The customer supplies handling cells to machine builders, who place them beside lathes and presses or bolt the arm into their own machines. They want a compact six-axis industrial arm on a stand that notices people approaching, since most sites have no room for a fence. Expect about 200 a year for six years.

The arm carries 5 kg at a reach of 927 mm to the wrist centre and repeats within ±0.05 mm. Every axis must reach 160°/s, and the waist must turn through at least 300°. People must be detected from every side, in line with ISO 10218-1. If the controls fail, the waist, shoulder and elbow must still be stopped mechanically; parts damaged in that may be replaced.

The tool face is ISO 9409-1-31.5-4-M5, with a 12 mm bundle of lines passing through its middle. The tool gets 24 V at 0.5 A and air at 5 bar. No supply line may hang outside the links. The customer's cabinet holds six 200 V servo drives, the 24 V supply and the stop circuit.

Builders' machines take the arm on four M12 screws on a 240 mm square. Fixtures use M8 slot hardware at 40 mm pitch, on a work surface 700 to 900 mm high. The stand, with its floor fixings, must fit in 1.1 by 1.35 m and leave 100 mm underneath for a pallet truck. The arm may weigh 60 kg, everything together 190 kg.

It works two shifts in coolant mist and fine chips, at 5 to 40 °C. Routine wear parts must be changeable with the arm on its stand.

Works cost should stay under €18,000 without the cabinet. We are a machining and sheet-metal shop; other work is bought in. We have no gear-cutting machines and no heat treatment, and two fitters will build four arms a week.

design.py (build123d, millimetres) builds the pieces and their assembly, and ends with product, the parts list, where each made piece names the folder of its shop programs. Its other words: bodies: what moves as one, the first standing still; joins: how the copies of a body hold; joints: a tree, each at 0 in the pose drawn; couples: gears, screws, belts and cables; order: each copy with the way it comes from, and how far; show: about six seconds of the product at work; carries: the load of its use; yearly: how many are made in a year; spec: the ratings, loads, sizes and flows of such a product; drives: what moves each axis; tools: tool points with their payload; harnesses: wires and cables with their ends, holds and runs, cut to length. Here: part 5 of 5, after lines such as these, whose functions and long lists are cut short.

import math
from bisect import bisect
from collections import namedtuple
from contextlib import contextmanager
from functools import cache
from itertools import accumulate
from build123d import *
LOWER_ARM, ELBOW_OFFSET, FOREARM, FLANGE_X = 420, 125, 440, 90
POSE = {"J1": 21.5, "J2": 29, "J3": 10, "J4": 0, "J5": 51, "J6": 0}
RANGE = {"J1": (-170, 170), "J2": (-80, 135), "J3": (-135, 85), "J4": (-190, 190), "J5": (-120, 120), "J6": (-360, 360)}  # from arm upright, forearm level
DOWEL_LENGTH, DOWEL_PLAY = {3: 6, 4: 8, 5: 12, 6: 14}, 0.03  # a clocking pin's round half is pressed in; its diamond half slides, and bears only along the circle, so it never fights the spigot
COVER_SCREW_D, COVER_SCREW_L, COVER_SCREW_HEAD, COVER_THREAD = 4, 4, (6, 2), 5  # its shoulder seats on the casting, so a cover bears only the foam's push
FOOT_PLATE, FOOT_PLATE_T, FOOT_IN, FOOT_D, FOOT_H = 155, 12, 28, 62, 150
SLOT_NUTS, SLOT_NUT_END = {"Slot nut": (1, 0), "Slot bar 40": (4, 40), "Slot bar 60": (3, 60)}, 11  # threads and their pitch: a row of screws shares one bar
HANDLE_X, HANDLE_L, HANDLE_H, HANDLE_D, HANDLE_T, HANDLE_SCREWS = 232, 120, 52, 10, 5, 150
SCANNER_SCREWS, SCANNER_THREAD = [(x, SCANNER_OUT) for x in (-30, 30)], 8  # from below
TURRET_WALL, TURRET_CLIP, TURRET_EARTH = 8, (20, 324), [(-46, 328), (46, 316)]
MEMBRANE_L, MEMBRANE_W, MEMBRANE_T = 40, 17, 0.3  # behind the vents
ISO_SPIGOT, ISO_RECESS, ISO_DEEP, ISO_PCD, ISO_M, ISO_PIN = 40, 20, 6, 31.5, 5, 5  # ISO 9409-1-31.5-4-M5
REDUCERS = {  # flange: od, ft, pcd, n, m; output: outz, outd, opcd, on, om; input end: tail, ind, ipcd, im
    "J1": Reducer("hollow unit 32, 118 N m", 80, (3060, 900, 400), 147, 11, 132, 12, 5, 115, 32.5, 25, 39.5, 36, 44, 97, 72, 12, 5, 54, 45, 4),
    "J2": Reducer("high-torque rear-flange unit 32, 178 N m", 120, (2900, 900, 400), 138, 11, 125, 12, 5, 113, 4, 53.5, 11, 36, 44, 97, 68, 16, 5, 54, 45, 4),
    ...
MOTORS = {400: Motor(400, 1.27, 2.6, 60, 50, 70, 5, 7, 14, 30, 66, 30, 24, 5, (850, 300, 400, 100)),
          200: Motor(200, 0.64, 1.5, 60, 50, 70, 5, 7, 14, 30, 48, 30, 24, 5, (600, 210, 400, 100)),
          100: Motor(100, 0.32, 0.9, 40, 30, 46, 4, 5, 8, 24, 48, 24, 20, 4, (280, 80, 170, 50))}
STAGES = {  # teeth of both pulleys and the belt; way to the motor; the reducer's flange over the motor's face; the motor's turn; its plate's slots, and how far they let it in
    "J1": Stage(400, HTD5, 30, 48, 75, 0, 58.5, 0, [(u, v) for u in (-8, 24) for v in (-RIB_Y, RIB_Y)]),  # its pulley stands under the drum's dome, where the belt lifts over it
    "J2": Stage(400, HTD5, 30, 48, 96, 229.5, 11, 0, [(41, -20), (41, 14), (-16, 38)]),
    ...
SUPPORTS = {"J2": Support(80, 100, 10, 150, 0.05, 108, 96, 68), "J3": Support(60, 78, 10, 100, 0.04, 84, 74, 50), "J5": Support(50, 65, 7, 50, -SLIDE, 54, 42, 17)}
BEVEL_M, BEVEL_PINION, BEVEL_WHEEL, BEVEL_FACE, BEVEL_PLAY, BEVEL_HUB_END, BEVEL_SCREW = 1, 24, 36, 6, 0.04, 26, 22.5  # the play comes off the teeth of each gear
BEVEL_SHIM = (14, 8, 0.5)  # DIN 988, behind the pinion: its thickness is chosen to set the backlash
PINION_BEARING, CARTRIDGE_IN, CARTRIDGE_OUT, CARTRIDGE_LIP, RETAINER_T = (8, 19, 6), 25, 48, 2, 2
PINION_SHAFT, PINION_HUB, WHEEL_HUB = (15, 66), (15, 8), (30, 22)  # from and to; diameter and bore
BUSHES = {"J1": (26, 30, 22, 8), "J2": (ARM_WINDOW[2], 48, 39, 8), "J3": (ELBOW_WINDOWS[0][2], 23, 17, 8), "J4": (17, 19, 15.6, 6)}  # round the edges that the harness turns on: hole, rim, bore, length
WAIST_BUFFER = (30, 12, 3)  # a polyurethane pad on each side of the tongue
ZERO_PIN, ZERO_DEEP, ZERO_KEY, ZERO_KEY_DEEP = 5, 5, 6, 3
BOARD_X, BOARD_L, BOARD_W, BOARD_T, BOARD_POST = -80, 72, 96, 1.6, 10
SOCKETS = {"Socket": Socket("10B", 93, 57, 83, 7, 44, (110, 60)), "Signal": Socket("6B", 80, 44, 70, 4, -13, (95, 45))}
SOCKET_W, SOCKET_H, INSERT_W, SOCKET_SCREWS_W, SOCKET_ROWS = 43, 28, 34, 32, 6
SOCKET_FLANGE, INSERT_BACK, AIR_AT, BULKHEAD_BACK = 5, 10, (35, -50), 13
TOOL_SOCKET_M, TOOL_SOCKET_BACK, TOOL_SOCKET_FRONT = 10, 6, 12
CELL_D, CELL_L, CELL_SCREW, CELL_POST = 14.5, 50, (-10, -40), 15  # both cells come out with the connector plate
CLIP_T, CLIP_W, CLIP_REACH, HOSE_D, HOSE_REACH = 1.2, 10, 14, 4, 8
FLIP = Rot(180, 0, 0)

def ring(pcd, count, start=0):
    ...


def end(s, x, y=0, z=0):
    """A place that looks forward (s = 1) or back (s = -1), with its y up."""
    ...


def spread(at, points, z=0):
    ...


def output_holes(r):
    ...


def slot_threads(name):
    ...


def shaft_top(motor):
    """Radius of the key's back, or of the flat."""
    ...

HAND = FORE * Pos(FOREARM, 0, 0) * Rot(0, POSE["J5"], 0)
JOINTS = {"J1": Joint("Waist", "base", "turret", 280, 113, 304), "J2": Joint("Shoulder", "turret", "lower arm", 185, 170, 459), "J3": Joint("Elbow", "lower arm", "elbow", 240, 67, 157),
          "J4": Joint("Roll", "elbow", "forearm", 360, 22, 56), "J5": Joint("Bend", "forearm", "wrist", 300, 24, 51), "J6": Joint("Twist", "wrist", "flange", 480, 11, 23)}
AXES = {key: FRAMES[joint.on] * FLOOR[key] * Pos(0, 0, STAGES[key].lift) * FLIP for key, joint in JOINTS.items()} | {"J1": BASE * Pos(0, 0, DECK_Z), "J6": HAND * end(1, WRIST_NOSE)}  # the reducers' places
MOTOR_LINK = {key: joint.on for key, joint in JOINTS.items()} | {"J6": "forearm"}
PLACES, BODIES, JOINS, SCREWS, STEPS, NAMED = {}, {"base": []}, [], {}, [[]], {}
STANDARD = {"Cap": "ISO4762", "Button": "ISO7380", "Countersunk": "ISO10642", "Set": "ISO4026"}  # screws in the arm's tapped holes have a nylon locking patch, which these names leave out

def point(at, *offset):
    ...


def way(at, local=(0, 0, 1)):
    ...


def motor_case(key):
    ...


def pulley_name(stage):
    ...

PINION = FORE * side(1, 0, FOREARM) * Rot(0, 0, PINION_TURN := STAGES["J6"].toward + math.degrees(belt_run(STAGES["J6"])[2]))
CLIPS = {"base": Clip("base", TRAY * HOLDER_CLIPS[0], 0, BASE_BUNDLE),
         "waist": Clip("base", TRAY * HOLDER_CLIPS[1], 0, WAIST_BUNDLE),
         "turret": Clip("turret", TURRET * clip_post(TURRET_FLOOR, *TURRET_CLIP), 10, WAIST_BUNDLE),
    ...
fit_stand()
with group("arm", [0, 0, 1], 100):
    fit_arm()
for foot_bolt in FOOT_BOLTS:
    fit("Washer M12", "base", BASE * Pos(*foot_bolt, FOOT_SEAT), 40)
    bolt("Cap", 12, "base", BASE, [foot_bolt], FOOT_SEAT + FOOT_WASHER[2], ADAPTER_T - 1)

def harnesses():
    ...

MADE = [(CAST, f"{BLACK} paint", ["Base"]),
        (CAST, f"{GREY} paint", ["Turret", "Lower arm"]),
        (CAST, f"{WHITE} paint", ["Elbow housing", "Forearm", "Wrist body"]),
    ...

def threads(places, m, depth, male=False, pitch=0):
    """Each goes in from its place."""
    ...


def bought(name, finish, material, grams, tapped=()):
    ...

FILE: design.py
def drive_pieces():
    for key, joint in JOINTS.items():
        r, stage = REDUCERS[key], STAGES[key]
        name, belt, motor = f"strain wave reducer, {r.name}, {r.ratio}:1, sealed, with crossed roller bearing", stage.belt, MOTORS[stage.watts]
        yield f"{joint.name} circular spline", bought(name, "blackened steel", "steel", r.grams[0])
        yield f"{joint.name} flexspline", bought(name, "steel", "steel", r.grams[1], threads(spread(Pos(0, 0, r.outz), output_holes(r)), r.om, 2 * r.om + 1))
        yield f"{joint.name} wave generator", bought(name, "steel", "steel", r.grams[2], r.im and threads(spread(Pos(0, 0, -r.tail) * FLIP, ring(r.ipcd, 6)), r.im, r.im + 2))
        yield f"{joint.name} belt", bought(f"timing belt round-tooth {belt.pitch} mm, {belt.width} wide, endless, {stage.teeth * belt.pitch} long, {stage.teeth} teeth", "black rubber", "rubber CR", round(stage.teeth * belt.pitch ** 2 * belt.width / 1300))
        yield pulley_name(stage), bought(f"timing pulley HTD {belt.pitch}M, {stage.small} teeth, {belt.width} mm belt, bore {motor.shaft}", "aluminium", "aluminium", round((stage.small * belt.pitch) ** 2 / 380),
                                         threads([end(1, motor.shaft, 0, belt.hub / 2)], 4, motor.shaft - max(shaft_top(motor) + 0.3, motor.shaft / 2)))
    for watts, motor in MOTORS.items():
        name = f"AC servo motor 200 V {watts} W, {motor.torque} N m, 3000 rpm rated, 6000 rpm top, {motor.amps} A, {motor.frame} mm frame, with 24 V spring brake, absolute encoder and flying leads"
        for part, finish, grams in zip(("Stator", "Rotor", "Brake", "Encoder"), ("black paint", "steel", "aluminium", "black plastic"), motor.grams):
            yield f"{part} {watts} W", bought(name, finish, "PBT-GF30" if part == "Encoder" else "steel", grams)
    for s in SUPPORTS.values():
        for part in ("Inner", "Outer"):
            yield f"{part} ring {s.d}", bought(f"thin section ball bearing {s.d} x {s.od} x {s.b}, sealed, clearance C3", "steel", "bearing steel 100Cr6", s.grams / 2)
    for part, teeth, (hub, bore), grams in (("pinion", BEVEL_PINION, PINION_HUB, 20), ("wheel", BEVEL_WHEEL, WHEEL_HUB, 55)):
        yield f"Bevel {part}", bought(f"straight bevel gear, module {BEVEL_M}, {teeth} teeth, hardened, bore {bore}", "blackened steel", "alloy steel 42CrMo4", grams, threads([end(1, hub / 2, 0, BEVEL_SCREW)], 3, (hub - bore) / 2))


def standoff(m, length, stud):
    inside = threads([Pos(0, 0, length)], m, 7.5 if stud else length)
    name = f"male-female hexagon standoff M{m} x {length} + {stud}" if stud else f"hexagon standoff M{m} x {length}, female-female"
    return bought(f"{name}, brass", "brass", "brass", round(length * m * m / 60), inside + threads([Location()], m, stud, True) * bool(stud))


def dowel(d, length):
    return bought(f"hardened dowel pin {d} m6 x {length}, steel, ISO 8734", "ground steel", "hardened steel, 60 HRC", round(d * d * length / 162, 1))


def socket_pieces():
    for name, socket in SOCKETS.items():
        sold = f"heavy-duty connector size {socket.size}, bulkhead housing with {socket.columns * SOCKET_ROWS}-pole male crimp insert and earth contact, 250 V 10 A"
        yield f"{name} housing", bought(sold, "grey paint", "aluminium", socket.grams[0])
        yield f"{name} insert", bought(sold, "light grey plastic", "PC", socket.grams[1])


SCANNER_NAME = "safety laser scanner 24 V 6 W, 270 degrees"
PIECES = {name: {"folder": name.lower().replace(" ", "_"), "material": material, "finish": finish} for material, finish, names in MADE for name in names}
PIECES |= dict(drive_pieces()) | {name: {"bought": f"{STANDARD[kind]} M{m}x{length}", "finish": {"Button": "stainless steel", "Cap": "zinc steel"}.get(kind, "blackened steel")} for name, (kind, m, length) in SCREWS.items()}
PIECES |= {name: dowel(*map(int, name.split()[1].split("x"))) for name in PLACES if name.startswith("Dowel")}
PIECES |= {f"Diamond pin {d}": bought(f"hardened locating pin with diamond head, straight press-fit shank {d} m6, {length} long", "ground steel", "hardened steel, 60 HRC", round(d * d * length / 180, 1)) for d, length in DOWEL_LENGTH.items()}
PIECES |= {name: {"bought": f"{'ISO4035' if 'x' in name else 'ISO4032'} {name.split()[1]}"} for name in PLACES if name.startswith("Nut")}
PIECES |= {f"{part} ring {PINION_BEARING[0]}": {"bought": "BEARING 698"} for part in ("Inner", "Outer")}  # the sealed kind, which keeps the bevels' grease in
PIECES |= {f"Standoff M4x{clip.post}": standoff(4, clip.post, 6) for clip in CLIPS.values() if clip.post}
PIECES |= {f"Cable clip {clip.d}": bought(f"nylon P-clip for {clip.d} mm, long foot, M4", "black plastic", "PA6", 1) for clip in CLIPS.values()}
PIECES |= {name: bought(f"T-slot bar for profile, slot 8, {count} x M8 at {pitch}, slide-in, serrated, steel", "zinc steel", "steel", 75, threads(spread(Pos(0, 0, 1.2), slot_threads(name)), 8, 7.6)) for name, (count, pitch) in SLOT_NUTS.items() if pitch}
PIECES |= dict(socket_pieces())
PIECES |= {f"{JOINTS[key].name} edge bush": bought(f"nylon push-in cable bushing for a {hole} mm hole, round rim", "black plastic", "PA6", round(hole * hole / 300)) for key, (hole, *_) in BUSHES.items()}
PIECES |= {
    f"Standoff M3x{BOARD_POST}": standoff(3, BOARD_POST, 0),
    f"Standoff M4x{CELL_POST}": standoff(4, CELL_POST, 0),
    "Lock nut M4": {"bought": "ISO10511 M4"},
    "Washer M12": {"bought": "ISO7089 M12"},
    "Bevel shim": bought("shim ring DIN 988 {1} x {0} x {2}, steel".format(*BEVEL_SHIM), "steel", "steel", 0.4),
    "Cover screw": bought(f"low-head socket shoulder screw, shoulder {COVER_SCREW_D} x {COVER_SCREW_L}, thread M3", "blackened steel", "steel", 1, threads([Pos(0, 0, -COVER_SCREW_L)], 3, COVER_THREAD, True)),
    "Sealing plug": bought(f"push-in sealing plug for a {ZERO_PIN} mm hole, NBR", "black rubber", "rubber NBR", 0.3),
    "Edge trim": bought(f"self-adhesive nylon edge trim for an {TURRET_WALL} mm wall, cut to length", "black plastic", "PA6", 6),
    "Stop buffer": bought("polyurethane buffer pad {} x {} x {}, 90 Shore A".format(*WAIST_BUFFER), "#c98a2b plastic", "TPU", 5),
    "Vent membrane": bought(f"self-adhesive water-repellent polyamide vent membrane {MEMBRANE_L} x {MEMBRANE_W}", "black plastic", "PA6", 0.2),
    "Hose clip": bought(f"nylon P-clip for {HOSE_D} mm, M4", "black plastic", "PA6", 0.5),
    "Cell clip": bought("nylon P-clip for 14 mm, long foot, M4", "black plastic", "PA6", 1),
    "Backup cell": bought("primary cell ER14505, 3.6 V 2.4 Ah, with leads", "#5b3f94 plastic", "steel", 19),
    "Slot nut": bought("T-slot nut for profile, slot 8, M8, slide-in, serrated, steel", "zinc steel", "steel", 10, threads([Pos(0, 0, 1.2)], 8, 7.6)),  # its teeth cut the anodising, and so earth the stand through the arm's bolts
    "Levelling foot": bought(f"levelling foot M12 x {FOOT_H}, steel base {FOOT_D}, 500 kg", "zinc steel", "steel", 330, threads([Pos(0, 0, FOOT_H)], 12, FOOT_H - 26, True)),
    "Handle": bought(f"bow handle {HANDLE_L} on a plate, for M8", "chrome", "steel", 280),
    "Serrated washer M4": bought("serrated lock washer DIN 6798 A 4.3, stainless", "stainless steel", "stainless steel 304", 0.2),
    "Roll seal": bought("rotary shaft seal 60 x 80 x 8, NBR", "black rubber", "rubber NBR", 25),
    "Wrist tube seal": bought("rotary shaft seal 17 x 23 x 3, NBR", "black rubber", "rubber NBR", 1),
    "Scanner body": bought(SCANNER_NAME, "#26272a plastic", "aluminium", 650, threads([Pos(*at) * FLIP for at in SCANNER_SCREWS], 4, SCANNER_THREAD)),
    "Scanner window": bought(SCANNER_NAME, "#0c0c0e plastic", "PC", 150),
    "Cable gland": bought("cable gland M12 x 1.5, long thread, cable 3.5 to 7 mm, IP68", "black plastic", "PA6", 5, threads([Location()], 12, 15, True, 1.5)),
    "Air bulkhead": bought("push-in bulkhead union for 4 mm hose, M12 x 1", "nickel", "brass", 14, threads([Location()], 12, BULKHEAD_BACK, True, 1)),
    "Tool socket": bought("M8 front-mount socket with leads, 4 poles and screen, 30 V 4 A, M10 x 0.75", "nickel", "brass", 10, threads([Location()], TOOL_SOCKET_M, TOOL_SOCKET_BACK, True))}


def hinge(name, on, moves, at, **more):
    return {"name": name, "type": "hinge", "on": on, "moves": moves, "at": point(at), "axis": way(at), **more}


def joints():
    for key, joint in JOINTS.items():
        yield hinge(key, joint.on, joint.moves, AXES[key], range=[limit - POSE[key] for limit in RANGE[key]])
        yield hinge(f"{key} input", joint.on, f"{key} input", AXES[key])
        yield hinge(f"{key} rotor", MOTOR_LINK[key], f"{key} rotor", motor_case(key))
    yield hinge("J6 pinion", "wrist", "J6 pinion", PINION)


def couples():
    for key, joint in JOINTS.items():
        yield {"follows": f"{key} input", "drive": key, "ratio": -REDUCERS[key].ratio, "between": [f"{joint.name} wave generator-1", f"{joint.name} flexspline-1"], "unit": True}
        if key == "J6":
            yield {"follows": "J6 pinion", "drive": "J6 input", "ratio": -BEVEL_WHEEL / BEVEL_PINION, "between": ["Bevel pinion-1", "Bevel wheel-1"]}
        yield {"follows": f"{key} rotor", "drive": "J6 pinion" if key == "J6" else f"{key} input", "between": [NAMED[key, "pulley"], NAMED[key, "driven"]], "belt": f"{joint.name} belt-1"}


def move(seconds, *angles):
    return {"move": {key: angle - POSE[key] for key, angle in zip(JOINTS, angles)}, "seconds": seconds}


SHOW = [move(1.1, -22, 36, 42, 0, 12, -90), move(0.8, -22, 10, 25, 0, 55, -90), move(1.6, 75, 0, -110, 100, -70, 100), move(1.6, 22, 10, 25, 0, 55, 280), move(0.8, 22, 36, 42, 0, 12, 280), move(1.2, *POSE.values())]

product = {
    "name": "Six-axis arm with approach scanners, on a stand",
    "yearly": 200,  # an estimate
    "pieces": PIECES,
    "bodies": BODIES,
    "joins": JOINS,
    "joints": list(joints()),
    "couples": list(couples()),
    "drives": [{"joint": key, "by": [NAMED[key, "Stator"], NAMED[key, "Rotor"]], "rated": joint.rated, "peak": joint.peak, "speed": joint.speed, "brake": True} | ({"with": "J5"} if key == "J6" else {})
               for key, joint in JOINTS.items()],
    "tools": [{"on": "Tool flange-1", "at": point(HAND, FLANGE_X, 0, 0), "payload_kg": 5}],
    "carries": [{"on": ["Tool flange-1"], "newtons": 49}],
    "harnesses": list(harnesses()),
    "order": STEPS[0],
    "show": SHOW,
    "spec": {"grams": 153000,  # an estimate: 53 kg for the arm, 100 kg for the stand
             "mates": [["Tool flange-1", f"PCD {ISO_PCD}"]],
             "flows": [{"of": "air", "bar": 5, "in": point(PLACES["Air bulkhead"][1], 0, 0, 7), "out": point(PLACES["Air bulkhead"][0], 0, 0, 7), "bore": 2.5}]}}
